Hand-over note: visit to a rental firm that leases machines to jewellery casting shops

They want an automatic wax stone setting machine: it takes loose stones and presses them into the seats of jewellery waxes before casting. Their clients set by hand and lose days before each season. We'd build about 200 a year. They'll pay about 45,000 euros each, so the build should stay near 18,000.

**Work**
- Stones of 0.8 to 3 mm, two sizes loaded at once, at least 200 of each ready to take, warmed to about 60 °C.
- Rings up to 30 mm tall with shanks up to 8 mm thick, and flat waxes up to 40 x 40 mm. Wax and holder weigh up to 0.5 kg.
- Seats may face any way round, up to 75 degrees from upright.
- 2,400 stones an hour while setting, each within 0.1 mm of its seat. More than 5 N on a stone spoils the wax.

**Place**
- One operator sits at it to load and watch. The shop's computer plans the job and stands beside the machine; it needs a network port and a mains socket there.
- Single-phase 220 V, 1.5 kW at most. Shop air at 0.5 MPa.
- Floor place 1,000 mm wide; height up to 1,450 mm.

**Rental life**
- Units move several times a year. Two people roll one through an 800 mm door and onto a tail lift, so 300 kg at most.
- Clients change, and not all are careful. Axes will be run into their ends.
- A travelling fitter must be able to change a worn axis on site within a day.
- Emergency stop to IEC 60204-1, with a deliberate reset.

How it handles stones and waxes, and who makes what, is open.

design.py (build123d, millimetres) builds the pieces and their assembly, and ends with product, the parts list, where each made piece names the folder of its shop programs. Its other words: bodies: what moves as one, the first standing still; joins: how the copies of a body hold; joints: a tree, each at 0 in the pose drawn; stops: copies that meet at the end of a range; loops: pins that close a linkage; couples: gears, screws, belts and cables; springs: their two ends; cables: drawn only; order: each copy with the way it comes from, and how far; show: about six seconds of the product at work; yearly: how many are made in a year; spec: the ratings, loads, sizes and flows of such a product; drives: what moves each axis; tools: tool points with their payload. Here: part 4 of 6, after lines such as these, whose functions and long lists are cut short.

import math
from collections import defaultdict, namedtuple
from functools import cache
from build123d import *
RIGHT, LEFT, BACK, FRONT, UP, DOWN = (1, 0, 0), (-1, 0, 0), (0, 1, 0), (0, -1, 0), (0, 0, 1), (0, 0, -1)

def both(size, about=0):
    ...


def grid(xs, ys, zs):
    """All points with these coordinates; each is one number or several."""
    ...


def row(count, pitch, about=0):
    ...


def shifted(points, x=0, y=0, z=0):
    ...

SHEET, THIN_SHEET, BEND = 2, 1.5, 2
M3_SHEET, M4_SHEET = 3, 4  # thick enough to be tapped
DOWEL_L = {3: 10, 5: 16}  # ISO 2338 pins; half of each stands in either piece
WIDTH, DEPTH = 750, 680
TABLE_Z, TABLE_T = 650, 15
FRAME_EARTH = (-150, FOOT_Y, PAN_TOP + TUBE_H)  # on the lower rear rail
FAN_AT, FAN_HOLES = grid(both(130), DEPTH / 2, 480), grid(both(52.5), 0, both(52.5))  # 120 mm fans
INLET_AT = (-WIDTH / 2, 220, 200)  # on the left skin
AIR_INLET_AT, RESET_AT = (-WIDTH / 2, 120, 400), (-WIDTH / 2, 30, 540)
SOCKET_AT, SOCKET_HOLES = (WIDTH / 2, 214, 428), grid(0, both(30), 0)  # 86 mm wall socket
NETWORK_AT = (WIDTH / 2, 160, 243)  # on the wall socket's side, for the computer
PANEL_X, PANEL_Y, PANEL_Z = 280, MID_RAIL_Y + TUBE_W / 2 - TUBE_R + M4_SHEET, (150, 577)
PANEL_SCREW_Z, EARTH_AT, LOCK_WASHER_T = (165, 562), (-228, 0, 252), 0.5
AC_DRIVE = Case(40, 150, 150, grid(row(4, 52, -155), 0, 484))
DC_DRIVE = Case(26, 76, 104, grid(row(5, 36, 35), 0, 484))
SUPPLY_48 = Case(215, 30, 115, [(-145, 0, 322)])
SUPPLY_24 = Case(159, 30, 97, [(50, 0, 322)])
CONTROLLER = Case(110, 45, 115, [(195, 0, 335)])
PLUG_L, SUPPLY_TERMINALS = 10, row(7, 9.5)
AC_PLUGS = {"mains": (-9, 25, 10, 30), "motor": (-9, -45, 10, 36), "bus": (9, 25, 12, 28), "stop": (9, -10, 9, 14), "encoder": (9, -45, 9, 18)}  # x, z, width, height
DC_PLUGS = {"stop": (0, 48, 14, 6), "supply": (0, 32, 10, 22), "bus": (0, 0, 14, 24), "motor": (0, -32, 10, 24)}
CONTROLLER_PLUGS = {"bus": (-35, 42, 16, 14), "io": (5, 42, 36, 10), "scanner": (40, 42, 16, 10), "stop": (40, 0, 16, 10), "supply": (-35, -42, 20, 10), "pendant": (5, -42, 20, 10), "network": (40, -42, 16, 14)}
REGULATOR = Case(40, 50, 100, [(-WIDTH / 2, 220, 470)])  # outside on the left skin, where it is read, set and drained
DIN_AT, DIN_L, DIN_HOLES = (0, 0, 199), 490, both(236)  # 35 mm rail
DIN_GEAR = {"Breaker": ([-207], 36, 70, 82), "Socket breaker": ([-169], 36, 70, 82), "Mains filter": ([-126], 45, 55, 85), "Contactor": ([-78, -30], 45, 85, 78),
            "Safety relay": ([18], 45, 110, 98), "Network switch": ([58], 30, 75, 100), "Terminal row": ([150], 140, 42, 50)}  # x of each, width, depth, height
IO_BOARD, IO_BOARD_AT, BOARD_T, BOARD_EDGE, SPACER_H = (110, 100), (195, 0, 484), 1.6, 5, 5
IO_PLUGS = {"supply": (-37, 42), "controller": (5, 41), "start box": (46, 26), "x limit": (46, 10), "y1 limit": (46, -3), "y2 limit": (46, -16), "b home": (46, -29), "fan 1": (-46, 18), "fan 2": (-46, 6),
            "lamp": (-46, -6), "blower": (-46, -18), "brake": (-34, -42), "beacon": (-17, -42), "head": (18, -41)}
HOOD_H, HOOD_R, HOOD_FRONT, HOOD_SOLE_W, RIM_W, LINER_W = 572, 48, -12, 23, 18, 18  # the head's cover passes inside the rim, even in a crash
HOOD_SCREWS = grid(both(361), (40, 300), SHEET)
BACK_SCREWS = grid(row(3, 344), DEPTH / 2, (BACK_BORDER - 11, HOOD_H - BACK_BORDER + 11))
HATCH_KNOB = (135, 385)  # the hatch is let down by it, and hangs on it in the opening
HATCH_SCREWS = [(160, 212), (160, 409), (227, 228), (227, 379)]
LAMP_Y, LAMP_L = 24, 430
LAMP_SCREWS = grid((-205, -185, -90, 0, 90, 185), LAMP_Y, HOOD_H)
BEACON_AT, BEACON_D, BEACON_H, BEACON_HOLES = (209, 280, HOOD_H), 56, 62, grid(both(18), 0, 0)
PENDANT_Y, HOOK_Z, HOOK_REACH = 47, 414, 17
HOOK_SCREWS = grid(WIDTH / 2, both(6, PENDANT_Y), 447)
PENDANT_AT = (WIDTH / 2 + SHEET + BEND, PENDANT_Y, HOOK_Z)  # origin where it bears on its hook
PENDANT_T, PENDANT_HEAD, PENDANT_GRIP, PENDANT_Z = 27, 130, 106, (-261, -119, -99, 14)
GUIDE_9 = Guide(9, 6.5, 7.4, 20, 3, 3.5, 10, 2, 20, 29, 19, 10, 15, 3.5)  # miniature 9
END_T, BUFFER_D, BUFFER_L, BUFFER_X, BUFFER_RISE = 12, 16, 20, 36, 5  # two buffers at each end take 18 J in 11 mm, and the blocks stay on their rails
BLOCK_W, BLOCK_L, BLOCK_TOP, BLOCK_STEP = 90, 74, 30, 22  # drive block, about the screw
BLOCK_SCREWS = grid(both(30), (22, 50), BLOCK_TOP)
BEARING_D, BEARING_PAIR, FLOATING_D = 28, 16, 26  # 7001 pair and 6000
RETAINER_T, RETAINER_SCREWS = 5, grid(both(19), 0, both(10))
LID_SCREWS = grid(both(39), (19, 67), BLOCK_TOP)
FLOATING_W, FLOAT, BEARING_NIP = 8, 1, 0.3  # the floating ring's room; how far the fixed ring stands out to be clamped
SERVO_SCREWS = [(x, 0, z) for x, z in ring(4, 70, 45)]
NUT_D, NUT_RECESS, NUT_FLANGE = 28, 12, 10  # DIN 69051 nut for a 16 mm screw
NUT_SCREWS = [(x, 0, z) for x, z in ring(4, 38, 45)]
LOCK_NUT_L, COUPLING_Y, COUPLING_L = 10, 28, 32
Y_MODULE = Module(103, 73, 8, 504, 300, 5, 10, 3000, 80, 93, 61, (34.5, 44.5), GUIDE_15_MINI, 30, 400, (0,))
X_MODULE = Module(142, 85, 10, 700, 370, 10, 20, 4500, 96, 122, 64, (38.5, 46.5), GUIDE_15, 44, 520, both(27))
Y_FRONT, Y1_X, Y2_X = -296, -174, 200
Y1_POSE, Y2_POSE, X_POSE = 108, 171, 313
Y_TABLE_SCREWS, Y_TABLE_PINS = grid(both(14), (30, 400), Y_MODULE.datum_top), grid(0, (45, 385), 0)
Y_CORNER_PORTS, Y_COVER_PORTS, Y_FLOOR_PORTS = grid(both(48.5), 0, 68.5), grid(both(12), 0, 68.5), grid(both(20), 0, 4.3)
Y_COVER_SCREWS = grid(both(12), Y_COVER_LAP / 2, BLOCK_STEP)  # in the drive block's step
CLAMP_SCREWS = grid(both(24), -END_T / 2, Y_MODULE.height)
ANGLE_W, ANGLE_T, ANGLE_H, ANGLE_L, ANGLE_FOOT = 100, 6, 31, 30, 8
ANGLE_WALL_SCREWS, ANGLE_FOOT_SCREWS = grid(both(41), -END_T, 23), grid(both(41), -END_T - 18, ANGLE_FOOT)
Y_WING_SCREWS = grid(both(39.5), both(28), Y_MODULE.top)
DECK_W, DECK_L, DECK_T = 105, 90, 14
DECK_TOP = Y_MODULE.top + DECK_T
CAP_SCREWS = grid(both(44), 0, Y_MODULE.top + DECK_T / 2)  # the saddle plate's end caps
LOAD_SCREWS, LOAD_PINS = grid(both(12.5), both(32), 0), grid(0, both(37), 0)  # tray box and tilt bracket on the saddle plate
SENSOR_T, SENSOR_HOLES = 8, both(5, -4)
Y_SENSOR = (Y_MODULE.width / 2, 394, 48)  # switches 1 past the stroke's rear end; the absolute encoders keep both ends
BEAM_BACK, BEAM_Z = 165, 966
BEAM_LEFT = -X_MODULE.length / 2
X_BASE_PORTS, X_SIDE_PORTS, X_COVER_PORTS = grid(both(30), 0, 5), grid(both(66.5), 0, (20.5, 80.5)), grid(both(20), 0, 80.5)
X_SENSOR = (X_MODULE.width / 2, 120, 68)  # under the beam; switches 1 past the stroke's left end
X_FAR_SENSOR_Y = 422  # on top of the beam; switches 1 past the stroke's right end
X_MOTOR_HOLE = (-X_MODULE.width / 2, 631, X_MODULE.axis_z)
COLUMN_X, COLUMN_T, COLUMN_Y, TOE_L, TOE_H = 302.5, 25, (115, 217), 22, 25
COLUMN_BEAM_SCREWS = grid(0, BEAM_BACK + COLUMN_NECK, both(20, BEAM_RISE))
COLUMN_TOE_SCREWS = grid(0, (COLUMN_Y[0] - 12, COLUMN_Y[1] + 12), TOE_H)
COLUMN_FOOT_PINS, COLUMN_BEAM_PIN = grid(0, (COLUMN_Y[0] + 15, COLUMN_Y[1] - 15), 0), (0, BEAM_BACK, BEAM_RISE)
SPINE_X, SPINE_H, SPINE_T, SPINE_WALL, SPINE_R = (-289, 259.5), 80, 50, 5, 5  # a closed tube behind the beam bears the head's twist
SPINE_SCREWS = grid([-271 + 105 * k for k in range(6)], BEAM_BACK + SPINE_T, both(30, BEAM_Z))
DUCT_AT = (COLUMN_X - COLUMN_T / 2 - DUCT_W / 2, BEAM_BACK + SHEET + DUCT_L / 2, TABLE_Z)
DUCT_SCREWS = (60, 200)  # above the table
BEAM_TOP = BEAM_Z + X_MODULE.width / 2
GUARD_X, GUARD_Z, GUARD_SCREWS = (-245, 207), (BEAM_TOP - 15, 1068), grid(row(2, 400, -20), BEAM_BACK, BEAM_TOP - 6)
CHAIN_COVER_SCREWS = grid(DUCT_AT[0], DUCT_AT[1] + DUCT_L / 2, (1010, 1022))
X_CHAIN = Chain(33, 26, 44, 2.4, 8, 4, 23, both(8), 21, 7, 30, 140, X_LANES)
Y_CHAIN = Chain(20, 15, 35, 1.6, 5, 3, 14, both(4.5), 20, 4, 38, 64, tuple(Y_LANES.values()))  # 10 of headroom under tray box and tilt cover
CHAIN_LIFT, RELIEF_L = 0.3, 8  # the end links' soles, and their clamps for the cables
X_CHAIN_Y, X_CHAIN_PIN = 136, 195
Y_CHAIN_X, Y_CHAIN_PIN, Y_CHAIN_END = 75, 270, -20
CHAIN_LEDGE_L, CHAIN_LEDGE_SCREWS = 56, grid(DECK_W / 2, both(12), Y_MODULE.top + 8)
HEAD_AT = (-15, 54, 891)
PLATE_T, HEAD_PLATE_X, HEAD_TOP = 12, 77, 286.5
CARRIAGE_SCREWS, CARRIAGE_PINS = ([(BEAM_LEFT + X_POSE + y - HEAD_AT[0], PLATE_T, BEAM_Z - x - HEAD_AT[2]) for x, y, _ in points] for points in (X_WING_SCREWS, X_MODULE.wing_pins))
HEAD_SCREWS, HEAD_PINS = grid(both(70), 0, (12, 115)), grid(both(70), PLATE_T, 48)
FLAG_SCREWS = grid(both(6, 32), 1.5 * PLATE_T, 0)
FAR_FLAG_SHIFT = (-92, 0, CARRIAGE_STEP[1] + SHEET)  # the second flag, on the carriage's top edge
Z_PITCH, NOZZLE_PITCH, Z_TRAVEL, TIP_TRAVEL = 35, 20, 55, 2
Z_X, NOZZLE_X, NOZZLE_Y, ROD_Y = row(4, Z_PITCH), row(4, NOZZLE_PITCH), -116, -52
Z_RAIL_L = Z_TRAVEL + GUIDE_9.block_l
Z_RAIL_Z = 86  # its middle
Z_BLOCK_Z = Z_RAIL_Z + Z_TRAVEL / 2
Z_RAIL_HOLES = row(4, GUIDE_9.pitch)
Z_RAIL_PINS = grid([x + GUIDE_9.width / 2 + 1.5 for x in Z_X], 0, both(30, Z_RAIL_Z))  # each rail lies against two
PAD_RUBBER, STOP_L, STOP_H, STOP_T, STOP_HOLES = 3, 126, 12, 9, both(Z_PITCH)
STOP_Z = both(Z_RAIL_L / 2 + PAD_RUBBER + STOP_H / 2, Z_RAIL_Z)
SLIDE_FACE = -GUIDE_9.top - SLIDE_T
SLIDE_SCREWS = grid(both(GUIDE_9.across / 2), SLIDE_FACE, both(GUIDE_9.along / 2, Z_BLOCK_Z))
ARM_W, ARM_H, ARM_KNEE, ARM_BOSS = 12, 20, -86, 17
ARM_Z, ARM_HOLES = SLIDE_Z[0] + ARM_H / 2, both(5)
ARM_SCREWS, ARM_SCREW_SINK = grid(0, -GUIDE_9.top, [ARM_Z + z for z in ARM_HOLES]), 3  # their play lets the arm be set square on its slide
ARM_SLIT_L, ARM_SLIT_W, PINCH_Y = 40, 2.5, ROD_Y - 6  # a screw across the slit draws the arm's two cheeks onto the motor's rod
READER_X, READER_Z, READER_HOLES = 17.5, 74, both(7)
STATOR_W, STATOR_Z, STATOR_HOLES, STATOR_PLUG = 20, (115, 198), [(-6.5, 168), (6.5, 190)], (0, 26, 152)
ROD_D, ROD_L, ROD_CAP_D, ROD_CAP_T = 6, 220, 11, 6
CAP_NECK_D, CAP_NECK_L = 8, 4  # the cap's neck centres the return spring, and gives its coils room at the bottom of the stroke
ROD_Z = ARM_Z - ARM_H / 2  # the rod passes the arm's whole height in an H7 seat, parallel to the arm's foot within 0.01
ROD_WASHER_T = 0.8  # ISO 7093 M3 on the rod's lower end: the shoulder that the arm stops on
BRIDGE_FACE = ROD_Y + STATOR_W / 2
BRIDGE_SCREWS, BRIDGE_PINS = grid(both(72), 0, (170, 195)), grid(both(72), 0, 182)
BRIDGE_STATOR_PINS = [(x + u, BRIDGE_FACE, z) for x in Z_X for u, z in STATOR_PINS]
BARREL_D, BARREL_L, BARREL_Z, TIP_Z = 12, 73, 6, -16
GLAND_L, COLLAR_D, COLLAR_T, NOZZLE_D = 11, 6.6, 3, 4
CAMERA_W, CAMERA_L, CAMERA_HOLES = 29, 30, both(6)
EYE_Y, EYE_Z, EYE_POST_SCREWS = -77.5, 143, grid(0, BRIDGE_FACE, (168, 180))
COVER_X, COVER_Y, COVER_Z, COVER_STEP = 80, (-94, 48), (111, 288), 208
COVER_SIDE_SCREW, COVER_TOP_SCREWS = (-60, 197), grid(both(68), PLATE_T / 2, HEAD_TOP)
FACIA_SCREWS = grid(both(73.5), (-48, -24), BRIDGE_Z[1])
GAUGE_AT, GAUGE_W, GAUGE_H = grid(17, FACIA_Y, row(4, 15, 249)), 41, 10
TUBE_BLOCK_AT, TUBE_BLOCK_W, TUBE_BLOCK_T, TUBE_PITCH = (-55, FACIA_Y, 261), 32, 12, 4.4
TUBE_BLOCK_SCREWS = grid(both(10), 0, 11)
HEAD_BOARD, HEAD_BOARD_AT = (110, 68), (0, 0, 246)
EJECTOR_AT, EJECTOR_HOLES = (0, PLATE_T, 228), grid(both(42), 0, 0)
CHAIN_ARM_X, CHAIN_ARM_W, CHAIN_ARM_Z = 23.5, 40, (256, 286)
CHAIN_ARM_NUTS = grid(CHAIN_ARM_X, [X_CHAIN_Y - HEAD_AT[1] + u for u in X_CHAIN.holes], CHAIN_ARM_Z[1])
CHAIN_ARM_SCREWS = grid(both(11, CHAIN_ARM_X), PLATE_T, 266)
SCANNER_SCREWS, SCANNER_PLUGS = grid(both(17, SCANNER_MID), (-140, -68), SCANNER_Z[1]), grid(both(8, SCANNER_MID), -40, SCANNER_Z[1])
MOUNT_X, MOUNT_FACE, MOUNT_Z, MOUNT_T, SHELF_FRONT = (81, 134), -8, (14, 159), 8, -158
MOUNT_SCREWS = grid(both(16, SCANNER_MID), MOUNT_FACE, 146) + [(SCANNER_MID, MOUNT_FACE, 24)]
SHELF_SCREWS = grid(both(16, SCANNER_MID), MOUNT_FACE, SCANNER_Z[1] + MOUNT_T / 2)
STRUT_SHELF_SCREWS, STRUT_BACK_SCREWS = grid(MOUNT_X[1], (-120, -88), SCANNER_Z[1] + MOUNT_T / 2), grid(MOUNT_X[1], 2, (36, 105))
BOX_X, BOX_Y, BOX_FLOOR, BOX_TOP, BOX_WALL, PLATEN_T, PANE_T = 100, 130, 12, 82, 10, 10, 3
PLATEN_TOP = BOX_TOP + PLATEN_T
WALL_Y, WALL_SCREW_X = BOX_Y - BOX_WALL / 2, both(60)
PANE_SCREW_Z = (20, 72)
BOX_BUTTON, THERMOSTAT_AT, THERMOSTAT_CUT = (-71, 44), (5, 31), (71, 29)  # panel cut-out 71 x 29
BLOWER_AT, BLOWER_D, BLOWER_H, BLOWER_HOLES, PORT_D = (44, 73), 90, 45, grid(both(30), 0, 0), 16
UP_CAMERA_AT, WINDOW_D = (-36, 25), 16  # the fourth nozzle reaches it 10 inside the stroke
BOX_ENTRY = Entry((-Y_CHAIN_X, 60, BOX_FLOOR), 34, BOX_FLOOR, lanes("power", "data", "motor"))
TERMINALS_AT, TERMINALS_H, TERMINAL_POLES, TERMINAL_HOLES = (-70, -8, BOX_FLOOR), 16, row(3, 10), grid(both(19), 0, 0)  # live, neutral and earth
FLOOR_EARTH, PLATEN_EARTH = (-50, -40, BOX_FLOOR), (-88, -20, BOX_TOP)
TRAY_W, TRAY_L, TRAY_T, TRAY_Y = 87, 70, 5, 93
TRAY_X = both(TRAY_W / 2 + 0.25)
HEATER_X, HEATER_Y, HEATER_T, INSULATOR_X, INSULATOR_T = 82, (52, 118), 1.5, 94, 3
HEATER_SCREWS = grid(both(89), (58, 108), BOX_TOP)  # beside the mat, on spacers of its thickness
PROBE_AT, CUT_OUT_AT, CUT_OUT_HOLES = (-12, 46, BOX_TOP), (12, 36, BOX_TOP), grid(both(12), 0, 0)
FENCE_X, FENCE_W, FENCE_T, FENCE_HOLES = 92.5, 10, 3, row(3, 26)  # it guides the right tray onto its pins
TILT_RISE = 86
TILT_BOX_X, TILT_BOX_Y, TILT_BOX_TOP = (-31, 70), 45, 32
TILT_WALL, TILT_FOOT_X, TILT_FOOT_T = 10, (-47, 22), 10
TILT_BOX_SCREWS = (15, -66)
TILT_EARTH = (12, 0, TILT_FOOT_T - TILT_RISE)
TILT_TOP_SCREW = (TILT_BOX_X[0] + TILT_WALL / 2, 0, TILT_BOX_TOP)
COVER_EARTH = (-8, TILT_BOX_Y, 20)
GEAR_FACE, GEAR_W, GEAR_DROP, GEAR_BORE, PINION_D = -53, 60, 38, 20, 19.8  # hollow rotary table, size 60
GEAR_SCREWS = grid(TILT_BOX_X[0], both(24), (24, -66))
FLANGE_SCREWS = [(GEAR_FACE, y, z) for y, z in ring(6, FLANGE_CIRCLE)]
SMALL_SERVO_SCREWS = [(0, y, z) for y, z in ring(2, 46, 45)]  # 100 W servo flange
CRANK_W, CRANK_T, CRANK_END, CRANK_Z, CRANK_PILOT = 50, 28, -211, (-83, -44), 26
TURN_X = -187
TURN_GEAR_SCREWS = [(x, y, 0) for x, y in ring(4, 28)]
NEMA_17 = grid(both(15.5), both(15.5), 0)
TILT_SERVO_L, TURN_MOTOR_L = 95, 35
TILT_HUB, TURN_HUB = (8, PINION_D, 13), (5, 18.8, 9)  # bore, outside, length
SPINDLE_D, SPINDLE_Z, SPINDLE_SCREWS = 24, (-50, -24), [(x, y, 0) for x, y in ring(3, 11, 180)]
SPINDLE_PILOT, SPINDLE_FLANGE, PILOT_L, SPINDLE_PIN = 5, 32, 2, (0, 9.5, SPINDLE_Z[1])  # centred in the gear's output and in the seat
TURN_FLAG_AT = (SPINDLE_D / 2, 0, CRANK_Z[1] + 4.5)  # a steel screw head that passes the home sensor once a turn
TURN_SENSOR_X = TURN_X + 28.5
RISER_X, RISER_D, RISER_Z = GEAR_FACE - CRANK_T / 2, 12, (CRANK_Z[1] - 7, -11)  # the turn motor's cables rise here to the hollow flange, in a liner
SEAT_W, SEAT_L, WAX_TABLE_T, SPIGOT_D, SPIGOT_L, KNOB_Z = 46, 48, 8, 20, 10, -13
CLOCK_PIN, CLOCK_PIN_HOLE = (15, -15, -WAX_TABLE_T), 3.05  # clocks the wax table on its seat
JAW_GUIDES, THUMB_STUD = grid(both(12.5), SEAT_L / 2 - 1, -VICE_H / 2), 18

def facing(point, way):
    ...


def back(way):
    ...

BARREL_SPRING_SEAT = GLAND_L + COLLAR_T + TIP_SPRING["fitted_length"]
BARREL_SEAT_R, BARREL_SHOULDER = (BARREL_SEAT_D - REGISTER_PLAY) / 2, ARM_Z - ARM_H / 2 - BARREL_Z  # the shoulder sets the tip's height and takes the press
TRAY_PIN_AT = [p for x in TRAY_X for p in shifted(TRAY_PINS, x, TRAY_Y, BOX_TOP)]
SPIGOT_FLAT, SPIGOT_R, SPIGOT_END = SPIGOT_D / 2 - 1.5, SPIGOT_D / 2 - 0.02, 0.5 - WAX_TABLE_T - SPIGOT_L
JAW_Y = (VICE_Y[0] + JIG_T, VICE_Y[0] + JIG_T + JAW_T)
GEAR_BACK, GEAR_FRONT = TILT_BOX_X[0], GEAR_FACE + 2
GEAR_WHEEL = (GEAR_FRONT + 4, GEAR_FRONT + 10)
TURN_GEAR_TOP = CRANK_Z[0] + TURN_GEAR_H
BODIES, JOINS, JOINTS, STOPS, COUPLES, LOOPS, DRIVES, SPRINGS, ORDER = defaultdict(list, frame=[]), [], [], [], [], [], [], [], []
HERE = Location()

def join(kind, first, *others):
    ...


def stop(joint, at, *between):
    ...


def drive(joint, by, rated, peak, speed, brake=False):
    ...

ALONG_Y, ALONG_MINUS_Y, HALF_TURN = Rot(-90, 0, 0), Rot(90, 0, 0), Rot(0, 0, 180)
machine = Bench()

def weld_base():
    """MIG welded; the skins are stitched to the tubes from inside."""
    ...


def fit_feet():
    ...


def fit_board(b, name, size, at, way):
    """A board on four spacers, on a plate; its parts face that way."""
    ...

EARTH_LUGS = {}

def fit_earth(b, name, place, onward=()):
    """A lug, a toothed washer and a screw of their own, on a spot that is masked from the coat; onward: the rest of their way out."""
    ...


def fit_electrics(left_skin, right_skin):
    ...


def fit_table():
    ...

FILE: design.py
def fit_drive_train(b, m, kind, joint, slide, pose, body):
    """Rails, saddle, ball screw, drive block and motor of a module; the rails are pressed against the datum rib, and the saddle against its blocks, as they are screwed down."""
    g, spindle = m.guide, f"{joint} screw"
    b.dowels(3, body, m.end_pins, BACK)
    for x in both(m.rail_x):
        rail, *blocks = b.unit([(f"{kind} rail", Pos(x, m.middle, m.floor)), *[(f"{kind} rail block", Pos(x, pose + y, m.floor), slide) for y in m.blocks]], FRONT, m.length)
        holes = grid(x, [m.middle + y for y in m.rail_holes], m.floor)
        covered = [p for p in holes if abs(p[1] - pose) < m.saddle_l / 2 + 5]
        b.screws("Cap", g.screw, 4 * g.screw, [p for p in holes if p not in covered], DOWN, g.height - g.sink)
        b.screws("Cap", g.screw, 4 * g.screw, covered, DOWN, g.height - g.sink, aside={name: b.way((0, 140 if kind == "Y" else -140, 0)) for name in blocks})

    axis, flange = Pos(0, 0, m.axis_z), pose + NUT_RECESS - m.saddle_l / 2
    s = b.at(body=slide).aside()
    saddle = s.fit(f"{kind} saddle", Pos(0, pose, 0))
    s.dowels(3, saddle, shifted(m.wing_pins, y=pose), DOWN)
    p = s.aside()  # the floating bearing is pressed on while the screw's other end is still free to stand on the anvil
    screw, nut = p.unit([(f"{kind} ball screw", axis * ALONG_Y, spindle), (f"{kind} ball nut", axis * Pos(0, flange, 0) * ALONG_Y)], FRONT, m.length)
    _, inner = p.unit([("Floating bearing outer", axis * ALONG_MINUS_Y, "frame"), ("Floating bearing inner", axis * ALONG_MINUS_Y, spindle)], FRONT, 30)
    join("press", inner, screw)
    s.mount(f"{joint} ball screw", p, FRONT, m.length)
    s.screws("Cap", 5, 20, shifted(NUT_SCREWS, 0, flange, m.axis_z), BACK, NUT_FLANGE)
    b.mount(f"{joint} saddle", s, FRONT, m.length + 100)
    b.at(body=slide).screws("Cap", g.screw, 40 if kind == "Y" else 35, shifted(m.deck_screws, y=pose), DOWN)

    d = b.at(axis * Pos(0, m.block_y, 0))
    h = d.aside()
    h.fit("Drive block")
    h.unit([("Fixed bearing outer", ALONG_Y), ("Fixed bearing inner", ALONG_Y, spindle)], FRONT, 40)
    h.fit("Bearing retainer", side=FRONT, travel=30)
    h.screws("Sunk", 4, 12, RETAINER_SCREWS, BACK, RETAINER_T)
    rear_buffer, _ = h.fit_all("Buffer", [facing((x, 0, BUFFER_RISE), FRONT) for x in both(BUFFER_X)], FRONT, 30)
    d.mount(f"{joint} drive block", h, BACK, 250)
    d.screws("Cap", 5, 60, BLOCK_SCREWS, DOWN, -12)
    d.fit("Lock nut", Pos(0, BEARING_PAIR, 0) * ALONG_Y, BACK, 200, spindle)
    coupling = d.fit("Coupling", Pos(0, COUPLING_Y, 0) * ALONG_Y, BACK, 200, spindle)
    motor = d.unit([("Servo 400 W", Pos(0, BLOCK_L, 0) * ALONG_Y), ("Servo 400 W shaft", Pos(0, BLOCK_L - 30, 0) * ALONG_Y, spindle)], BACK, 200)
    d.screws("Cap", 5, 16, shifted(SERVO_SCREWS, y=BLOCK_L), FRONT, 7)
    join("clamp", coupling, screw, motor[1])

    e = b.aside()
    e.fit("Y end plate" if kind == "Y" else "Beam end plate")
    e.fit("Wave washer", axis * Pos(0, -FLOATING_W, 0) * ALONG_MINUS_Y, BACK, 30)
    front_buffer, _ = e.fit_all("Buffer", [facing((x, 0, m.axis_z + BUFFER_RISE), BACK) for x in both(BUFFER_X)], BACK, 30)
    b.mount(f"{joint} end plate", e, FRONT, 80)

    ends = [m.start - m.overrun - pose, m.start + m.travel + m.overrun - pose]  # from buffer to buffer
    b.joint(joint, "slide", "frame", slide, (m.rail_x, pose, m.floor + g.height), BACK, range=ends)
    b.joint(spindle, "hinge", "frame", spindle, (0, m.block_y, m.axis_z), BACK)
    stop(joint, ends[0], saddle, front_buffer)
    stop(joint, ends[1], saddle, rear_buffer)
    COUPLES.append({"follows": spindle, "drive": joint, "ratio": -360 / m.lead, "between": [screw, nut], "unit": True})
    thrust = 2 * math.pi * 0.9 * 1270 / m.lead  # 1.27 N m, three times that at the peak
    drive(joint, motor, round(thrust - 5, -1), round(3 * thrust - 50, -2), m.rpm * m.lead // 60)


def chain_bends(c, span):
    """The angle at each pin when the moving pin stands that far along from the fixed one: flat, then a half turn, then flat again."""
    def laid(first, count):
        bends = [180 / count * max(0, min(k + 0.5, first + count) - max(k - 0.5, first)) for k in range(c.links + 1)]
        headings = [math.radians(180 - sum(bends[:k + 1])) for k in range(c.links)]
        return bends, c.pitch * sum(map(math.cos, headings)) - span, c.pitch * sum(map(math.sin, headings)) - c.rise

    count = math.pi * c.rise / 2 / c.pitch
    first = (c.links - count - span / c.pitch) / 2
    for _ in range(40):
        bends, short, low = laid(first, count)
        count -= low * math.pi / (2 * c.pitch)
        first += short / (2 * c.pitch) + low * math.pi / (4 * c.pitch)
    return bends


CHAINS, CHAIN_LINKS = {}, defaultdict(list)


def fit_chain(b, c, kind, joint, slide, span):
    """b: at the fixed pin, x along the axis."""
    bends, heading, pin = chain_bends(c, span), 180, Vector()
    CHAINS[joint] = c, span
    links = [b.fit(f"{kind} chain fixed end", Pos(c.pitch, 0, 0) * Rot(0, 180, 0), UP, 30)]
    sole = c.height / 2 + CHAIN_LIFT - 2
    b.screws("Button", c.screw, 6, grid(c.reach, c.holes, -sole), DOWN)
    last = "frame"
    for k, bend in enumerate(bends[:-1]):
        heading -= bend
        body = "frame" if k < c.flat else f"{joint} link {k}"
        CHAIN_LINKS[joint].append(b.at(Pos(pin) * Rot(0, -heading, 0), body))
        links.append(CHAIN_LINKS[joint][-1].copy(f"{kind} chain link"))
        b.steps.append({"put": links[-1:], "in_place": "opened"})
        if k < c.flat:
            join("linked", *links[-2:])
        else:
            b.joint(body, "hinge", last, body, pin, BACK, range=[round(-bend, 3), round(c.bend - bend, 3)], limp=True)
        last, pin = body, pin + Vector(math.cos(math.radians(heading)), 0, math.sin(math.radians(heading))) * c.pitch
    moving = b.at(Pos(span, 0, c.rise), slide)
    b.steps.append({"put": [moving.copy(f"{kind} chain moving end")], "in_place": "opened"})
    moving.screws("Button", c.screw, 6, grid(c.reach, c.holes, -sole), DOWN)
    LOOPS.append({"between": [last, slide], "at": moving.point((0, 0, 0)), "axis": b.way(BACK)})


def fit_sensor(b, at, place=HERE):
    s = b.at(place * Pos(at))
    s.fit("Limit sensor", side=RIGHT, travel=20)
    s.screws("Cap", 3, 12, grid(0, 0, SENSOR_HOLES), LEFT, SENSOR_T)


def fit_y_module(joint, slide, x, pose, side):
    m, b = Y_MODULE, machine.at(Pos(x, Y_FRONT, TABLE_Z))
    body = b.fit("Y body")
    b.screws("Cap", 5, 16, Y_TABLE_SCREWS, DOWN, -5)
    fit_drive_train(b, m, "Y", joint, slide, pose, body)
    d = b.at(Pos(0, m.block_y, m.axis_z))
    d.fit("Coupling lid", travel=20)
    d.screws("Button", 3, 6, LID_SCREWS, DOWN, THIN_SHEET)
    b.screws("Button", 3, 20, Y_CORNER_PORTS, BACK, END_T)
    b.screws("Sunk", 3, 20, Y_FLOOR_PORTS, BACK, END_T)
    b.fit("Y cover")
    b.screws("Button", 3, 20, Y_COVER_PORTS, BACK, END_T)
    b.screws("Sunk", 3, 12, [(u, m.block_y + v, m.height) for u, v, _ in Y_COVER_SCREWS], DOWN)
    b.fit("Cover clamp")
    b.screws("Button", 3, 6, CLAMP_SCREWS, DOWN, THIN_SHEET)
    b.fit("Module angle", side=FRONT, travel=60)
    b.screws("Cap", 5, 16, ANGLE_WALL_SCREWS, BACK, ANGLE_T)
    b.screws("Button", 5, 16, ANGLE_FOOT_SCREWS, DOWN)
    outward = HERE if side > 0 else HALF_TURN
    fit_sensor(b.at(Pos(0, Y_SENSOR[1], 0)), (Y_SENSOR[0], 0, Y_SENSOR[2]), outward)
    s = b.at(Pos(0, pose, 0), slide)
    plate = s.fit("Saddle plate")
    s.dowels(5, plate, shifted(LOAD_PINS, z=DECK_TOP), DOWN)
    s.screws("Cap", 5, 16, Y_WING_SCREWS, DOWN, DECK_T - 8)
    for turn in (HERE, HALF_TURN):
        end = s.at(turn * Pos(0, DECK_L / 2, 0))
        end.fit("Saddle cap", side=BACK, travel=20)
        end.screws("Button", 3, 6, CAP_SCREWS, FRONT, THIN_SHEET)
    s.at(outward).fit("Chain ledge", side=RIGHT, travel=40)
    s.at(outward).screws("Button", 4, 10, CHAIN_LEDGE_SCREWS, LEFT, M3_SHEET)
    lie = Pos(side * Y_CHAIN_X, Y_CHAIN_PIN, Y_CHAIN.height / 2 + CHAIN_LIFT) * Rot(0, 0, 90)
    fit_chain(b.at(lie), Y_CHAIN, "Y", joint, slide, pose + Y_CHAIN_END - Y_CHAIN.reach - Y_CHAIN_PIN)
    return s.at(Pos(0, 0, DECK_TOP))


def fit_tray_box(b):
    g = b.aside()
    floor = g.fit("Tray floor")
    join("snap", g.fit("Tray grommet", Pos(BOX_ENTRY.at), UP, 30), floor)
    g.fit("Tray terminals", Pos(TERMINALS_AT), UP, 30)
    g.screws("Cap", 3, 10, shifted(TERMINAL_HOLES, *TERMINALS_AT), DOWN, 3)
    fit_earth(g, "tray floor", Pos(FLOOR_EARTH) * HALF_TURN * ALONG_MINUS_Y)
    front = g.fit("Tray front", Pos(0, -WALL_Y, 0))
    g.fit("Tray back", Pos(0, WALL_Y, 0))
    g.fit("Blower", Pos(*BLOWER_AT, BOX_FLOOR))
    g.fit("Camera", Pos(*UP_CAMERA_AT, BOX_FLOOR))
    g.screws("Sunk", 4, 20, grid(WALL_SCREW_X, both(WALL_Y), 0) + shifted(BLOWER_HOLES, *BLOWER_AT), UP)
    g.screws("Sunk", 3, 16, [(UP_CAMERA_AT[0] + u, UP_CAMERA_AT[1], 0) for u in CAMERA_HOLES], UP)
    b.mount("tray box", g, UP, 150)
    b.screws("Cap", 5, 20, LOAD_SCREWS, DOWN, BOX_FLOOR)
    b.fit("Heater button", facing((BOX_BUTTON[0], -BOX_Y, BOX_BUTTON[1]), FRONT), FRONT, 50)
    b.fit("Heater button nut", facing((BOX_BUTTON[0], BOX_WALL - BOX_Y, BOX_BUTTON[1]), BACK), BACK, 40)
    join("snap", b.fit("Thermostat", Pos(THERMOSTAT_AT[0], -BOX_Y, THERMOSTAT_AT[1]), FRONT, 100), front)

    p = b.aside()
    platen = p.fit("Platen")
    join("press", platen, *p.fit_all("Tray pin", [Pos(at) for at in TRAY_PIN_AT], UP, 30))
    join("glue", p.fit("Camera window", Pos(*UP_CAMERA_AT, PLATEN_TOP - 2), UP, 20), platen)
    join("glue", p.fit("Heater", side=DOWN, travel=30), platen)  # by its adhesive back
    p.fit_all("Insulator spacer", [facing(at, DOWN) for at in HEATER_SCREWS], DOWN, 30)
    p.fit("Insulator", side=DOWN, travel=30)
    p.screws("Button", 3, 10, HEATER_SCREWS, UP, HEATER_T + INSULATOR_T)
    p.fit("Probe", Pos(PROBE_AT), DOWN, 30)
    p.fit("Thermal fuse", Pos(CUT_OUT_AT), DOWN, 30)
    p.screws("Button", 3, 6, [PROBE_AT] + shifted(CUT_OUT_HOLES, *CUT_OUT_AT), UP, 1)
    fit_earth(p, "platen", Pos(PLATEN_EARTH) * ALONG_Y)
    b.fit_all("Heat break", [Pos(0, y, 0) for y in both(WALL_Y)], UP, 20)
    b.mount("platen", p, UP, 60)
    b.screws("Sunk", 4, 20, grid(WALL_SCREW_X, both(WALL_Y), PLATEN_TOP), DOWN)
    for x, way in zip(both(BOX_X - PANE_T / 2), (LEFT, RIGHT)):
        b.fit("Tray pane", Pos(x, 0, 0), way, 20)
        b.screws("Button", 3, 10, grid(x, both(WALL_Y), PANE_SCREW_Z), back(way), PANE_T / 2)
    b.fit("Tray fence", Pos(FENCE_X, TRAY_Y, PLATEN_TOP))
    b.screws("Button", 3, 8, [(FENCE_X, TRAY_Y + y, PLATEN_TOP) for y in FENCE_HOLES], DOWN, FENCE_T)
    for name, x in zip(("Stone tray", "Large stone tray"), TRAY_X):
        join("rests", b.fit(name, Pos(x, TRAY_Y, PLATEN_TOP), UP, 20), platen)


def fit_input_hub(b, name, sizes, side):
    bore, _, length = sizes
    hub = b.fit(name, HERE, side, 30)
    b.screws("Set", 3, 5, [(bore / 2, 0, length - 4)], LEFT, 5)
    return hub

def fit_tilt_unit(b):
    g = b.aside()
    g.fit("Tilt bracket")
    fit_earth(g, "tilt", Pos(TILT_EARTH) * Rot(0, 0, -90) * ALONG_MINUS_Y)
    _, table = g.unit([("Tilt gear case",), ("Tilt gear table", HERE, "tilt arm")], LEFT, 60)
    g.screws("Cap", 4, 16, GEAR_SCREWS, LEFT, TILT_WALL)
    m = g.at(Plane((GEAR_BACK, 0, -GEAR_DROP), x_dir=DOWN, z_dir=RIGHT).location).aside()
    motor = m.unit([("Tilt servo",), ("Tilt servo shaft", Pos(0, 0, -15), "a rotor")], UP, 120)
    pinion = fit_input_hub(m.at(Pos(0, 0, GEAR_WHEEL[0] + 0.05 - GEAR_BACK), "a rotor"), "Tilt gear pinion", TILT_HUB, DOWN)
    g.mount("tilt servo", m, RIGHT, 120)
    g.screws("Cap", 4, 12, shifted(SMALL_SERVO_SCREWS, GEAR_BACK, 0, -GEAR_DROP), LEFT, 5)
    b.mount("tilt drive", g, UP, 150)
    b.screws("Cap", 5, 20, shifted(LOAD_SCREWS, z=-TILT_RISE), DOWN, TILT_FOOT_T)
    c = b.aside()
    c.fit("Tilt cover")
    e = c.at(Pos(0, -THIN_SHEET, 0) * Plane(COVER_EARTH, x_dir=DOWN, z_dir=LEFT).location)  # its earth screw, on a spot that is masked from the coat
    c.screws("Button", 4, 8, [COVER_EARTH], FRONT)
    for piece, at in (("Earth lug", HERE), ("Earth washer", facing((0, 1, 0), BACK)), ("Earth nut", facing((0, 1 + LOCK_WASHER_T, 0), BACK))):
        c.steps.append({"put": [e.copy(piece, at)], "path": [[0, -30, 0], [-80, 0, 0]]})
    EARTH_LUGS["tilt cover"] = e, (0, 4, -36), (0, 2.5, -18)
    b.mount("tilt cover", c, UP, 150)
    for y, way in zip(both(TILT_BOX_Y), (BACK, FRONT)):
        b.screws("Button", 3, 8, grid(GEAR_BACK + TILT_WALL / 2, y, TILT_BOX_SCREWS), way)
    b.screws("Button", 3, 8, [TILT_TOP_SCREW], DOWN)
    b.joint("a", "hinge", b.body, "tilt arm", (GEAR_FACE, 0, 0), RIGHT, range=[-90, 90])
    b.joint("a rotor", "hinge", b.body, "a rotor", (GEAR_BACK, 0, -GEAR_DROP), RIGHT)
    COUPLES.append({"follows": "a rotor", "drive": "a", "ratio": -18, "between": [pinion, table], "unit": True})
    drive("a", motor, 5, 10, 360, brake=True)  # the drive limits the peak to what the gear bears

    a = b.at(body="tilt arm")
    g = a.aside()
    arm = g.fit("Tilt arm")
    join("glue", g.fit("Riser liner", Pos(RISER_X, 0, 0), DOWN, 80), arm)
    t, low = g.at(Pos(TURN_X, 0, 0)), CRANK_Z[0]
    _, cup = t.unit([("Turn gear case",), ("Turn flexspline", HERE, "wax table")], DOWN, 60)
    t.screws("Cap", 3, 12, shifted(TURN_GEAR_SCREWS, z=CRANK_Z[1]), DOWN, -4)
    m = t.at(Pos(0, 0, low)).aside()
    shields, _, shaft = m.unit([("Turn motor shields",), ("Turn motor stator",), ("Turn motor shaft", Pos(0, 0, -28), "b rotor")], DOWN, 60)
    generator = fit_input_hub(m.at(Pos(0, 0, 3), "b rotor"), "Turn wave generator", TURN_HUB, UP)
    t.mount("turn motor", m, DOWN, 60)
    t.screws("Cap", 3, 35, shifted(NEMA_17, z=low), UP, TURN_MOTOR_L - 5)
    a.mount("tilt arm", g, LEFT, 20)
    a.screws("Sunk", 4, 35, FLANGE_SCREWS, RIGHT, CRANK_T)
    w = a.at(Pos(TURN_X, 0, 0), "wax table")
    s = w.aside()
    s.dowels(3, s.fit("Turn spindle"), [SPINDLE_PIN], DOWN, 7)
    s.screws("Cap", 3, 6, [TURN_FLAG_AT], LEFT)
    w.mount("turn spindle", s, UP, 60)
    fit_sensor(a.at(Plane((TURN_SENSOR_X, 0, CRANK_Z[1]), x_dir=UP, z_dir=LEFT).location), (0, 0, 0))
    w.dowels(3, w.fit("Jig seat"), [CLOCK_PIN], DOWN)
    w.screws("Cap", 3, 35, shifted(SPINDLE_SCREWS, z=-WAX_TABLE_T - SPIGOT_L - 3.2), DOWN)
    v = w.aside()
    wax_table = v.fit("Wax table")
    j = v.aside()
    join("glue", j.fit("Wax jaw"), j.fit("Wax jig", side=FRONT, travel=10))
    v.mount("jaw", j, UP, 20)
    join("press", wax_table, *v.fit_all("Jaw guide", [facing(p, FRONT) for p in JAW_GUIDES], BACK, 30))
    v.fit("Thumb screw", facing((0, JAW_Y[1], JAW_GUIDES[0][2]), BACK), BACK, 30)
    w.mount("wax table", v, UP, 40)
    w.fit("Clamp knob", facing((0, -SPIGOT_FLAT, KNOB_Z), FRONT), FRONT, 40)
    w.joint("b", "hinge", "tilt arm", "wax table", (0, 0, TURN_GEAR_TOP), UP, range=[-120, 120])
    w.joint("b rotor", "hinge", "tilt arm", "b rotor", (0, 0, low), UP)
    COUPLES.append({"follows": "b rotor", "drive": "b", "ratio": -50, "between": [generator, cup], "unit": True})
    drive("b", [shields, shaft], 1.8, 3.3, 360)
    return w


def fit_bridge():
    m = X_MODULE
    for x in both(COLUMN_X):
        c = machine.at(Pos(x, 0, TABLE_Z))
        c.dowels(5, c.fit("Column"), [COLUMN_BEAM_PIN], BACK)
        c.screws("Cap", 8, 40, COLUMN_TOE_SCREWS, DOWN)
    machine.fit("Cable duct", Pos(DUCT_AT), UP, 420)
    c.screws("Cap", 3, 25, grid(COLUMN_T / 2, DUCT_AT[1], DUCT_SCREWS), LEFT, -3)
    b = machine.at(Plane((BEAM_LEFT, BEAM_BACK, BEAM_Z), x_dir=DOWN, z_dir=FRONT).location)
    base = b.fit("Beam base")
    machine.screws("Cap", 6, 40, [p for x in both(COLUMN_X) for p in shifted(COLUMN_BEAM_SCREWS, x, 0, TABLE_Z)], FRONT)
    machine.fit("Beam spine", Pos(0, BEAM_BACK + SPINE_T / 2, BEAM_Z), BACK)
    machine.screws("Cap", 6, 60, SPINE_SCREWS, FRONT)
    fit_drive_train(b, m, "X", "x", "head", X_POSE, base)
    far = b.at(Pos(0, m.length, 0) * HALF_TURN)
    far.fit("Beam end plate", side=FRONT, travel=40)
    for end in (b, far):
        end.screws("Button", 4, 20, X_BASE_PORTS, BACK, END_T)
    top_cover, *_ = [b.fit(name) for name in ("Beam top cover", "Beam bottom cover", "Beam front cover")]
    join("snap", b.fit("Beam grommet", facing(X_MOTOR_HOLE, LEFT), LEFT, 30), top_cover)
    for end in (b, far):
        end.screws("Button", 4, 20, X_SIDE_PORTS + X_COVER_PORTS, BACK, END_T)
    fit_sensor(b, X_SENSOR)
    fit_sensor(b.at(Pos(0, X_FAR_SENSOR_Y, 0)), (X_SENSOR[0], 0, X_SENSOR[2]), HALF_TURN)
    machine.fit("Chain guard", side=BACK)
    machine.screws("Button", 4, 8, GUARD_SCREWS, FRONT, SHEET)


def fit_z_axis(g, k, pads):
    """One nozzle's rail, slide, arm and scale."""
    name, x, slide = f"z{k + 1}", Z_X[k], f"nozzle slide {k + 1}"
    z = g.at(Pos(x, 0, 0))
    _, runner = z.unit([("Z rail", Pos(0, 0, Z_RAIL_Z) * ALONG_MINUS_Y), ("Z rail block", Pos(0, 0, Z_BLOCK_Z) * ALONG_MINUS_Y, slide)], FRONT, 40)
    holes = grid(0, 0, [Z_RAIL_Z + v for v in Z_RAIL_HOLES])
    z.screws("Cap", 3, 10, holes[:2], BACK, GUIDE_9.height - GUIDE_9.sink)
    z.screws("Cap", 3, 10, holes[2:], BACK, GUIDE_9.height - GUIDE_9.sink, aside={runner: [0, 0, -Z_TRAVEL]})
    z.fit("Scale reader", Pos(READER_X, 0, READER_Z), FRONT, 40)
    z.screws("Cap", 3, 25, grid(READER_X, SLIDE_FACE, [READER_Z + v for v in READER_HOLES]), BACK)

    s = z.at(body=slide).aside()
    plate = s.fit("Z slide")
    join("glue", s.fit("Scale tape", side=RIGHT, travel=10), plate)
    s.fit("Inner nozzle arm" if k in (1, 2) else "Outer nozzle arm", Pos(0, 0, ARM_Z) * Rot(0, 180 * (x > 0), 0), FRONT, 30)
    s.screws("Cap", 3, 8, ARM_SCREWS, FRONT, -ARM_SCREW_SINK)  # tightened on a surface plate, with the arm's flank parallel to the slide's edge
    z.mount(slide, s, FRONT, 150)
    z.at(body=slide).screws("Cap", 3, 8, SLIDE_SCREWS, BACK)  # tightened once the clamped rod runs parallel to the rail, in the middle of its stator
    z.joint(name, "slide", "head", slide, (0, -GUIDE_9.height, Z_BLOCK_Z), UP, range=[-Z_TRAVEL, 0])
    stop(name, -Z_TRAVEL, runner, pads[0])
    stop(name, 0, runner, pads[1])


def lowered(k):
    """One nozzle's slide, pushed to the bottom of its stroke."""
    return {name: [0, 0, -Z_TRAVEL] for name in BODIES[f"nozzle slide {k + 1}"]}


def fit_z_motor(g, k):
    """The motor goes onto its dowels over the lowered slide, whose arm is then raised onto the rod."""
    slide, inward = f"nozzle slide {k + 1}", LEFT if Z_X[k] > 0 else RIGHT
    z = g.at(Pos(Z_X[k], ROD_Y, 0))
    motor = z.unit([("Z motor stator",), ("Z motor rod", Pos(0, 0, ROD_Z), slide)], FRONT, 100, aside=lowered(k))
    drive(f"z{k + 1}", motor, 6.2, 18.4, 800)
    z.screws("Cap", 3, 30, [(x, -STATOR_W / 2, v) for x, v in STATOR_HOLES], BACK)
    s, top = z.at(body=slide), ROD_Z + ROD_L
    s.fit("Rod washer", Pos(0, 0, ROD_Z - ROD_WASHER_T), DOWN, 20)
    s.screws("Cap", 3, 6, [(0, 0, ROD_Z)], UP, ROD_WASHER_T)
    room = {"aside": lowered(k - inward[0])} if k in (1, 2) else {}  # the driver passes over the outer arm
    s.screws("Cap", 3, 12, [(0, PINCH_Y - ROD_Y, ARM_Z)], inward, ARM_W / 2, **room)  # 0.8 N m
    join("clamp", next(name for name in BODIES[slide] if "nozzle arm" in name), motor[1])
    spring = z.fit("Return spring", Pos(0, 0, STATOR_Z[1]), UP, 100)
    s.fit("Rod cap", Pos(0, 0, top), UP, 30)
    s.screws("Cap", 3, 12, [(0, 0, top)], DOWN, ROD_CAP_T)
    SPRINGS.append({"copy": spring, "from": ["head", z.point((0, 0, STATOR_Z[1]))], "to": [slide, z.point((0, 0, top + CAP_NECK_L))]})


def fit_nozzle(g, k):
    slide, tip = f"nozzle slide {k + 1}", f"nozzle {k + 1}"
    n = g.at(Pos(NOZZLE_X[k], NOZZLE_Y, BARREL_Z), slide)
    a, collar = n.aside(), (0, 0, GLAND_L + COLLAR_T)
    barrel = a.fit("Nozzle barrel")
    spring = a.fit("Tip spring", Pos(collar), DOWN, 50)
    nozzle = a.fit("Nozzle", HERE, DOWN, 30, tip)
    gland = a.fit("Nozzle gland", HERE, DOWN, 40)
    a.fit("Tube fitting", Pos(0, 0, BARREL_L), UP, 20)
    n.mount(tip, a, DOWN, 60)
    n.screws("Set", 3, 5, [(0, -BARREL_SEAT_R, ARM_Z - BARREL_Z)], BACK, 5)
    n.joint(f"tip {k + 1}", "slide", slide, tip, (0, 0, 0), UP, range=[0, TIP_TRAVEL])
    stop(f"tip {k + 1}", 0, nozzle, gland)
    stop(f"tip {k + 1}", TIP_TRAVEL, nozzle, barrel)
    SPRINGS.append({"copy": spring, "from": [tip, n.point(collar)], "to": [slide, n.point((0, 0, BARREL_SPRING_SEAT))]})


def fit_head():
    b = machine.at(Pos(HEAD_AT), "head")
    b.dowels(5, b.fit("Carriage plate", side=FRONT), HEAD_PINS, BACK)
    b.screws("Cap", 4, 16, CARRIAGE_SCREWS, BACK, -4.5)
    b.fit("Home flag", side=DOWN, travel=10)
    b.screws("Button", 3, 8, FLAG_SCREWS, UP, SHEET)
    b.fit("Home flag", Pos(FAR_FLAG_SHIFT), UP, 10)
    b.screws("Button", 3, 8, shifted(FLAG_SCREWS, *FAR_FLAG_SHIFT), DOWN)

    g = b.aside()
    plate = g.fit("Head plate")
    g.dowels(3, plate, Z_RAIL_PINS, BACK, DOWEL_L[3] - 1.5)
    g.dowels(3, plate, BRIDGE_PINS, BACK)
    bars = g.fit_all("Stop bar", [Pos(0, 0, z) for z in STOP_Z], FRONT, 30)
    g.screws("Sunk", 3, 16, grid(STOP_HOLES, -STOP_T, STOP_Z), BACK)
    pads = g.fit_all("Stop pad", [Pos(0, 0, z) for z in both(Z_RAIL_L / 2 + PAD_RUBBER / 2, Z_RAIL_Z)], FRONT, 30)
    for bar, pad in zip(bars, pads):
        join("glue", pad, bar)
    for k in (1, 2, 0, 3):  # the inner arms go in first
        fit_z_axis(g, k, pads)
    g.dowels(3, g.fit("Motor bridge", side=FRONT), BRIDGE_STATOR_PINS, BACK)
    g.screws("Cap", 4, 20, BRIDGE_SCREWS, FRONT, PLATE_T)
    fit_board(g, "Head board", HEAD_BOARD, HEAD_BOARD_AT, FRONT)
    for k in (1, 2, 0, 3):  # the inner rods are clamped before the outer ones stand beside them
        fit_z_motor(g, k)
    for k in range(len(Z_X)):
        fit_nozzle(g, k)
    eye = g.aside()
    eye.fit("Camera post")
    eye.fit("Camera", Pos(0, EYE_Y, EYE_Z + CAMERA_L / 2) * Rot(0, 180, 0), FRONT, 30)
    eye.screws("Cap", 3, 25, grid(0, BRIDGE_FACE, [EYE_Z + z for z in CAMERA_HOLES]), FRONT)
    g.mount("downward camera", eye, FRONT, 100)
    g.screws("Cap", 3, 30, EYE_POST_SCREWS, BACK, BRIDGE_FACE - EYE_Y - CAMERA_W / 2)
    g.fit("Ejector block", Pos(EJECTOR_AT), BACK, 50)
    g.screws("Cap", 4, 12, shifted(EJECTOR_HOLES, *EJECTOR_AT), FRONT, 5)
    g.fit_with_nuts("Chain arm", 4, CHAIN_ARM_NUTS, DOWN, BACK, 50)
    g.screws("Cap", 4, 12, CHAIN_ARM_SCREWS, FRONT, SHEET)
    b.mount("head", g, FRONT, 250)
    b.screws("Cap", 5, 20, HEAD_SCREWS, BACK)

    s = b.aside()
    s.fit("Scanner back")
    s.fit("Scanner shelf", side=FRONT, travel=30)
    s.screws("Cap", 4, 20, SHELF_SCREWS, FRONT, PLATE_T - MOUNT_FACE - 8)
    b.mount("scanner bracket", s, FRONT, 200)
    b.screws("Cap", 5, 25, MOUNT_SCREWS, BACK, -4)
    b.fit("Scanner", side=DOWN, travel=40)
    b.screws("Sunk", 4, 16, SCANNER_SCREWS, DOWN, MOUNT_T)
    b.fit("Scanner strut", side=RIGHT, travel=30)
    b.screws("Sunk", 4, 16, STRUT_SHELF_SCREWS + STRUT_BACK_SCREWS, LEFT, MOUNT_T)

    lie = Pos(X_CHAIN_PIN, X_CHAIN_Y, BEAM_TOP + X_CHAIN.height / 2 + CHAIN_LIFT)
    fit_chain(machine.at(lie), X_CHAIN, "X", "x", "head", HEAD_AT[0] + CHAIN_ARM_X - X_CHAIN.reach - X_CHAIN_PIN)
    machine.fit("Chain cover")
    machine.screws("Button", 3, 5, CHAIN_COVER_SCREWS, FRONT, THIN_SHEET)

    c = b.aside()
    bracket = c.fit("Switch bracket")
    join("snap", bracket, *c.fit_all("Vacuum switch", [Pos(at) for at in GAUGE_AT], FRONT, 50))
    c.fit("Tube block", Pos(TUBE_BLOCK_AT), FRONT, 30)
    c.screws("Button", 3, 8, shifted(TUBE_BLOCK_SCREWS, *TUBE_BLOCK_AT), FRONT, THIN_SHEET)
    b.mount("switch bracket", c, FRONT, 120)
    b.screws("Button", 3, 6, FACIA_SCREWS, DOWN, THIN_SHEET)
    b.fit("Head cover", side=FRONT, travel=200)  # the four tubes pass its window, and are then pushed into the nozzles' fittings
    b.screws("Button", 3, 8, COVER_TOP_SCREWS, DOWN, THIN_SHEET)
    for x, way in zip(both(COVER_X), (RIGHT, LEFT)):
        b.screws("Button", 3, 8, [(x, *COVER_SIDE_SCREW)], way)
    return b


def fit_hood():
    b = machine.at(Pos(0, 0, TABLE_Z))
    g = b.aside()
    shell = g.fit_with_nuts("Hood shell", 3, HOOK_SCREWS, LEFT)
    liner = g.fit("Rim liner", side=FRONT, travel=50)
    rim = g.fit("Hood rim", side=FRONT, travel=50)
    join("weld", shell, rim, g.fit_with_nuts("Back frame", 4, BACK_SCREWS, FRONT, BACK, 50))  # TIG welded and dressed
    join("weld", liner, rim)
    for x, way in zip(both(WIDTH / 2), (RIGHT, LEFT)):
        g.fit("Hatch", Pos(x + way[0] * (SHEET + M4_SHEET / 2), 0, 0), way, 60)
        g.screws("Button", 4, 6, [(x, y, z) for y, z in HATCH_SCREWS], way)
        g.fit("Hatch knob", facing((x + way[0] * SHEET, *HATCH_KNOB), back(way)), back(way), 30)
    g.fit("Lamp", Pos(0, LAMP_Y, HOOD_H - SHEET), DOWN, 60)
    g.screws("Button", 4, 8, LAMP_SCREWS, DOWN)
    g.unit([("Beacon base", Pos(BEACON_AT)), ("Beacon dome", Pos(BEACON_AT))], UP, 30)
    g.screws("Button", 4, 10, shifted(BEACON_HOLES, *BEACON_AT), UP, SHEET)
    b.mount("hood", g, UP, 600)
    for x, y, z in HOOD_SCREWS:  # by the open front and back
        b.screws("Cap", 5, 12, [(x, y, z)], DOWN, path=[[0, 0, 80], [math.copysign(38, -x), 0, 0], [0, -400 if y < BEAM_BACK else 100, 0]])
    b.fit("Back cover", side=BACK, travel=40)
    b.screws("Button", 4, 6, BACK_SCREWS, FRONT, THIN_SHEET)
    hook = b.fit("Pendant hook", Pos(WIDTH / 2, PENDANT_Y, HOOK_Z), RIGHT, 30)
    b.screws("Button", 3, 6, HOOK_SCREWS, LEFT, SHEET)
    p = b.at(Pos(PENDANT_AT))
    parts = [p.copy(name) for name in ("Pendant", "Pendant screen", "Pendant function keys", "Pendant jog keys")]
    parts += [p.copy("Stop button", facing((PENDANT_T, 36, -2), RIGHT)), p.copy("Key switch", facing((PENDANT_T, -36, -2), RIGHT))]
    ORDER.append({"put": parts, "path": [[0, 0, 10], [60, 0, 0]]})
    join("rests", parts[0], hook)


side_skins = weld_base()
fit_feet()
fit_electrics(*side_skins)
fit_table()
tray = fit_y_module("y1", "tray slide", Y1_X, Y1_POSE, -1)
tilt = fit_y_module("y2", "fixture slide", Y2_X, Y2_POSE, 1).at(Pos(0, 0, TILT_RISE))
fit_tray_box(tray)
wax = fit_tilt_unit(tilt)
fit_bridge()
head = fit_head()
fit_hood()


# Supply rails
#   220 V, 1.5 kW, 6.8 A with the socket: inlet with switch and 10 A fuse > breaker C10 > filter > 24 V supply and contactors
#   220 V, 2 A: breaker C10 > socket breaker C2 with 30 mA residual-current trip > wall socket, for the computer
#   earth: inlet > plate > terminal row > frame, tilt bracket > tilt cover, and tray terminals > tray floor, platen, each on a screw of its own; and the fourth core of each motor cable
#   220 V switched, 4 A: two contactors in series > terminal row > four AC drives, 48 V supply, tray terminals (> button > thermostat > cut-out > mat with its own fuse)
#   48 V, 7.3 A: 48 V supply > five DC drives
#   24 V, 6.5 A: 24 V supply > controller, network switch, safety relay (> scanner, 0.5 A), IO board (fused 3 A) > head board (fused 1 A)
#   air, 0.5 MPa: shut-off, filter and regulator outside > bulkhead union > ejector block > vacuum switch > one unbroken tube > nozzle
# Motors and their encoders; the y chains bend at R32, and take TPE chain cables of 6 at most that are rated for five diameters
#   y1, y2: AC drives 1 and 2, 4 x 0.5 mm2 and an encoder cable each, through the motor bushes
#   x: AC drive 3, the same two cables, up the duct and into the beam
#   a: AC drive 4, 4 x 0.5 mm2, an encoder cable and the brake's 2 x 0.25 mm2, through the y2 chain
#   b: DC drive 5, 4 x 0.25 mm2, and 8 x 0.14 mm2 for encoder and home sensor, through the y2 chain, the hollow tilt flange and the arm;
#     both lie loose over the 0.5 m from chain to motor, so that the tilt twists them by 180 degrees a metre
#   z1 to z4: DC drives 1 to 4, one cable each for phases and scale, through the duct and the x chain
# Inputs: four limit sensors (those of x in series), the home sensor of b and four start buttons > IO board; four vacuum switches > head board > IO board
# Network: cameras, scanner, controller and the socket of the operator's computer, which finds the seats in the scan and stands beside the machine > network switch
# Outputs: IO board > two fans, blower, lamp, beacon, and the brake through a contact of the safety relay; head board > eight valves
# Stop: the pendant's button, two channels > terminal row > safety relay
#   at once: the drives' quick stop inputs, the scanner's 24 V, the brake's circuit, and word to the controller
#   after 0.1 s, on two channels: safe torque off of all nine drives, and both contactors
#   it closes again only on the reset button, in series with both contactors' mirror contacts
CABLES = []
POWER, SIGNAL, EARTH, AIR, VACUUM = "black rubber", "#2a2b2e rubber", "#7fae3a plastic", "#3d8fd6 plastic", "clear"
PLUS, MINUS, STOP_LINE = "red plastic", "blue plastic", "yellow plastic"


def cable(d, finish, *legs):
    """Each leg is a bench with corners, which are rounded to three diameters or more, or with one point that is passed along its x."""
    through = []
    for b, *corners in legs:
        corners = [Vector(c) for c in corners]
        ways = [(q - p).normalized() for p, q in zip(corners, corners[1:])] or [Vector(RIGHT)]
        angles = [0] + [u.get_angle(v) for u, v in zip(ways, ways[1:])] + [0]
        needed = [3.2 * d * math.tan(math.radians(angle) / 2) for angle in angles]
        runs = [((q - p).length, s + t + 1e-9) for p, q, s, t in zip(corners, corners[1:], needed, needed[1:])]
        for k, corner in enumerate(corners):
            beside = runs[max(k - 1, 0):k + 1]
            cut = needed[k] * min([1] + [run / taken for run, taken in beside])
            if 0 < angles[k] < 45:  # a slight bend sweeps wider
                cut += max(0, min([7 * d] + [(run - taken) / 2 for run, taken in beside]))
            for point, way in ((corner - ways[max(k - 1, 0)] * cut, ways[max(k - 1, 0)]), (corner + ways[min(k, len(ways) - 1)] * cut, ways[min(k, len(ways) - 1)])):
                if not through or math.dist(through[-1][1], b.point(point)) > 1:
                    through.append([b.body, b.point(point), b.way(way)])
    CABLES.append({"d": d, "finish": finish, "through": through})


def in_chain(joint, across, out=0):
    return [(link, (CHAINS[joint][0].pitch / 2, across, out)) for link in CHAIN_LINKS[joint]]


def case_plug(case, k, x, z):
    at = case.places[k]
    return at[0] + x, PANEL_Y + case.depth + PLUG_L, at[2] + z


def ac_plug(k, name):
    return case_plug(AC_DRIVE, k, *AC_PLUGS[name][:2])


def dc_plug(k, name):
    return case_plug(DC_DRIVE, k, *DC_PLUGS[name][:2])


def controller_plug(name):
    return case_plug(CONTROLLER, 0, *CONTROLLER_PLUGS[name][:2])


def supply_terminal(case, k):
    x, _, z = case.places[0]
    return x + case.width / 2 - 8, PANEL_Y + 19, z + SUPPLY_TERMINALS[k]


def din_terminal(name, k, side, copy=0):
    xs, width, depth, height = DIN_GEAR[name]
    return xs[copy] + row(int(width // 11), 11)[k], PANEL_Y + depth - 12, DIN_AT[2] + side * (height / 2 - 6)


def pierced(entry, name):
    """Where a cable passes its entry."""
    return entry.at[0] + entry.cables[name][0], entry.at[1] + entry.cables[name][1]


def io_plug(name):
    return IO_BOARD_AT[0] + IO_PLUGS[name][0], PANEL_Y + SPACER_H + BOARD_T + 8, IO_BOARD_AT[2] - IO_PLUGS[name][1]


def jumper(d, finish, a, b, y=120):
    """From plug to plug, in a bow before the electrical plate."""
    cable(d, finish, (machine, a, (a[0], y, a[2]), (b[0], y, b[2]), b))


def rising(plug, x, y, back_to=170):
    """From a plug to the loom under the table, and along it to where the cable goes up."""
    n = len(CABLES)
    out, level = back_to + 6 * (n % 5), 574 + 6 * (n % 6)
    return machine, plug, (plug[0], out, plug[2]), (plug[0], out, level), (x, y, level)

def wire_cabinet():
    x, y, z = Vector(INLET_AT) + Vector(28, 0, 0)
    top, lug = din_terminal("Breaker", 1, 1), EARTH_LUGS["plate"][0].point(EARTH_LUGS["plate"][1])
    cable(8, POWER, (machine, (x, y, z), (top[0], y, z), (top[0], 130, top[2]), top))
    cable(3, EARTH, (machine, (x, y - 12, z), (-290, y - 12, z), (-290, 40, lug[2]), (-290, *lug[1:]), (lug[0] - 4, *lug[1:])), EARTH_LUGS["plate"])
    jumper(3, EARTH, (EARTH_AT[0] - 12, PANEL_Y + 5, EARTH_AT[2]), din_terminal("Terminal row", 0, -1), 150)
    clamp = din_terminal("Terminal row", 2, -1)
    cable(3, EARTH, (machine, clamp, (clamp[0], 160, clamp[2]), (FRAME_EARTH[0], 220, FRAME_EARTH[2] + 6)), EARTH_LUGS["frame"])
    jumper(6, POWER, din_terminal("Breaker", 1, -1), din_terminal("Mains filter", 0, 1), 85)
    jumper(6, POWER, din_terminal("Breaker", 2, -1), din_terminal("Socket breaker", 1, 1), 98)
    jumper(6, POWER, din_terminal("Mains filter", 1, -1), din_terminal("Contactor", 1, 1), 100)
    jumper(6, POWER, din_terminal("Mains filter", 2, -1), supply_terminal(SUPPLY_24, 0), 135)
    jumper(6, POWER, din_terminal("Contactor", 1, -1), din_terminal("Contactor", 1, 1, 1), 100)
    jumper(6, POWER, din_terminal("Contactor", 1, -1, 1), din_terminal("Terminal row", 1, -1))
    jumper(6, POWER, din_terminal("Terminal row", 0, 1), supply_terminal(SUPPLY_48, 0), 110)
    feed, socket = din_terminal("Socket breaker", 1, -1), (SOCKET_AT[0] - 22, *SOCKET_AT[1:])
    cable(7, POWER, (machine, feed, (feed[0], socket[1], feed[2]), (290, socket[1], socket[2]), socket))
    mains = [din_terminal("Terminal row", 1, 1)] + [ac_plug(k, "mains") for k in (3, 2, 1, 0)]
    volts_48 = [supply_terminal(SUPPLY_48, 5)] + [dc_plug(k, "supply") for k in range(5)]
    bus = [controller_plug("bus")] + [dc_plug(k, "bus") for k in (4, 3, 2, 1, 0)] + [ac_plug(k, "bus") for k in (3, 2, 1, 0)]
    stops = [din_terminal("Safety relay", 1, 1)] + [dc_plug(k, "stop") for k in (4, 3, 2, 1, 0)] + [ac_plug(k, "stop") for k in (3, 2, 1, 0)]
    for d, finish, plugs in ((6, POWER, mains), (5, POWER, volts_48), (4, SIGNAL, bus), (4, STOP_LINE, stops)):
        for a, b in zip(plugs, plugs[1:]):
            jumper(d, finish, a, b, max(a[1], b[1]) + 24)
    for k, to in enumerate((io_plug("supply"), controller_plug("supply"), din_terminal("Safety relay", 0, 1), din_terminal("Network switch", 0, -1))):
        jumper(4, POWER, supply_terminal(SUPPLY_24, 6 - k), to, (70, 65, 115, 100)[k])
    for copy, y in ((0, 128), (1, 110)):  # each contactor's coil and mirror contact
        jumper(4, STOP_LINE, din_terminal("Safety relay", copy, -1), din_terminal("Contactor", 3, -1, copy), y)
    x, y, z = Vector(RESET_AT) + Vector(28, 0, 0)
    reset = din_terminal("Safety relay", 2, -1)
    cable(4, STOP_LINE, (machine, (x, y, z), (-300, y, z), (-300, 185, 380), (reset[0], 185, reset[2]), reset))
    jumper(4, STOP_LINE, din_terminal("Terminal row", 10, -1), din_terminal("Safety relay", 3, -1), 112)
    jumper(4, SIGNAL, din_terminal("Terminal row", 10, 1), controller_plug("pendant"), 80)
    jumper(5, SIGNAL, controller_plug("network"), din_terminal("Network switch", 1, -1), 105)
    jumper(4, STOP_LINE, din_terminal("Terminal row", 5, 1), din_terminal("Safety relay", 2, 1), 118)  # its contacts for brake and scanner
    jumper(3, STOP_LINE, din_terminal("Safety relay", 3, 1), controller_plug("stop"), 126)
    jumper(4, SIGNAL, controller_plug("scanner"), din_terminal("Terminal row", 8, 1), 95)
    x, y, z = Vector(NETWORK_AT) - Vector(30, 0, 0)
    port = din_terminal("Network switch", 1, 1)
    cable(5, SIGNAL, (machine, port, (port[0], y, port[2]), (x, y, z)))
    jumper(6, SIGNAL, controller_plug("io"), io_plug("controller"), 65)
    jumper(3, SIGNAL, io_plug("brake"), din_terminal("Terminal row", 6, 1), 72)
    jumper(3, SIGNAL, io_plug("b home"), dc_plug(4, "motor"), 88)
    for k, (x, y, z) in enumerate(FAN_AT):
        plug, lead = io_plug(f"fan {k + 1}"), (x + 45, y - 25, z - 45)
        for up, colour in zip(both(1.25), (PLUS, POWER)):
            cable(1.6, colour, (machine.at(Pos(0, 0, up)), plug, (plug[0], 200, plug[2]), (lead[0], 270, lead[2]), lead))
    (wall, y, z), (_, union_y, union_z) = REGULATOR.places[0], AIR_INLET_AT
    cable(6, AIR, (machine, (wall - 30, y - 32, z), (wall - 30, y - 70, z), (wall - 50, union_y, union_z + 36), (wall - 50, union_y, union_z), (wall - 16, union_y, union_z)))
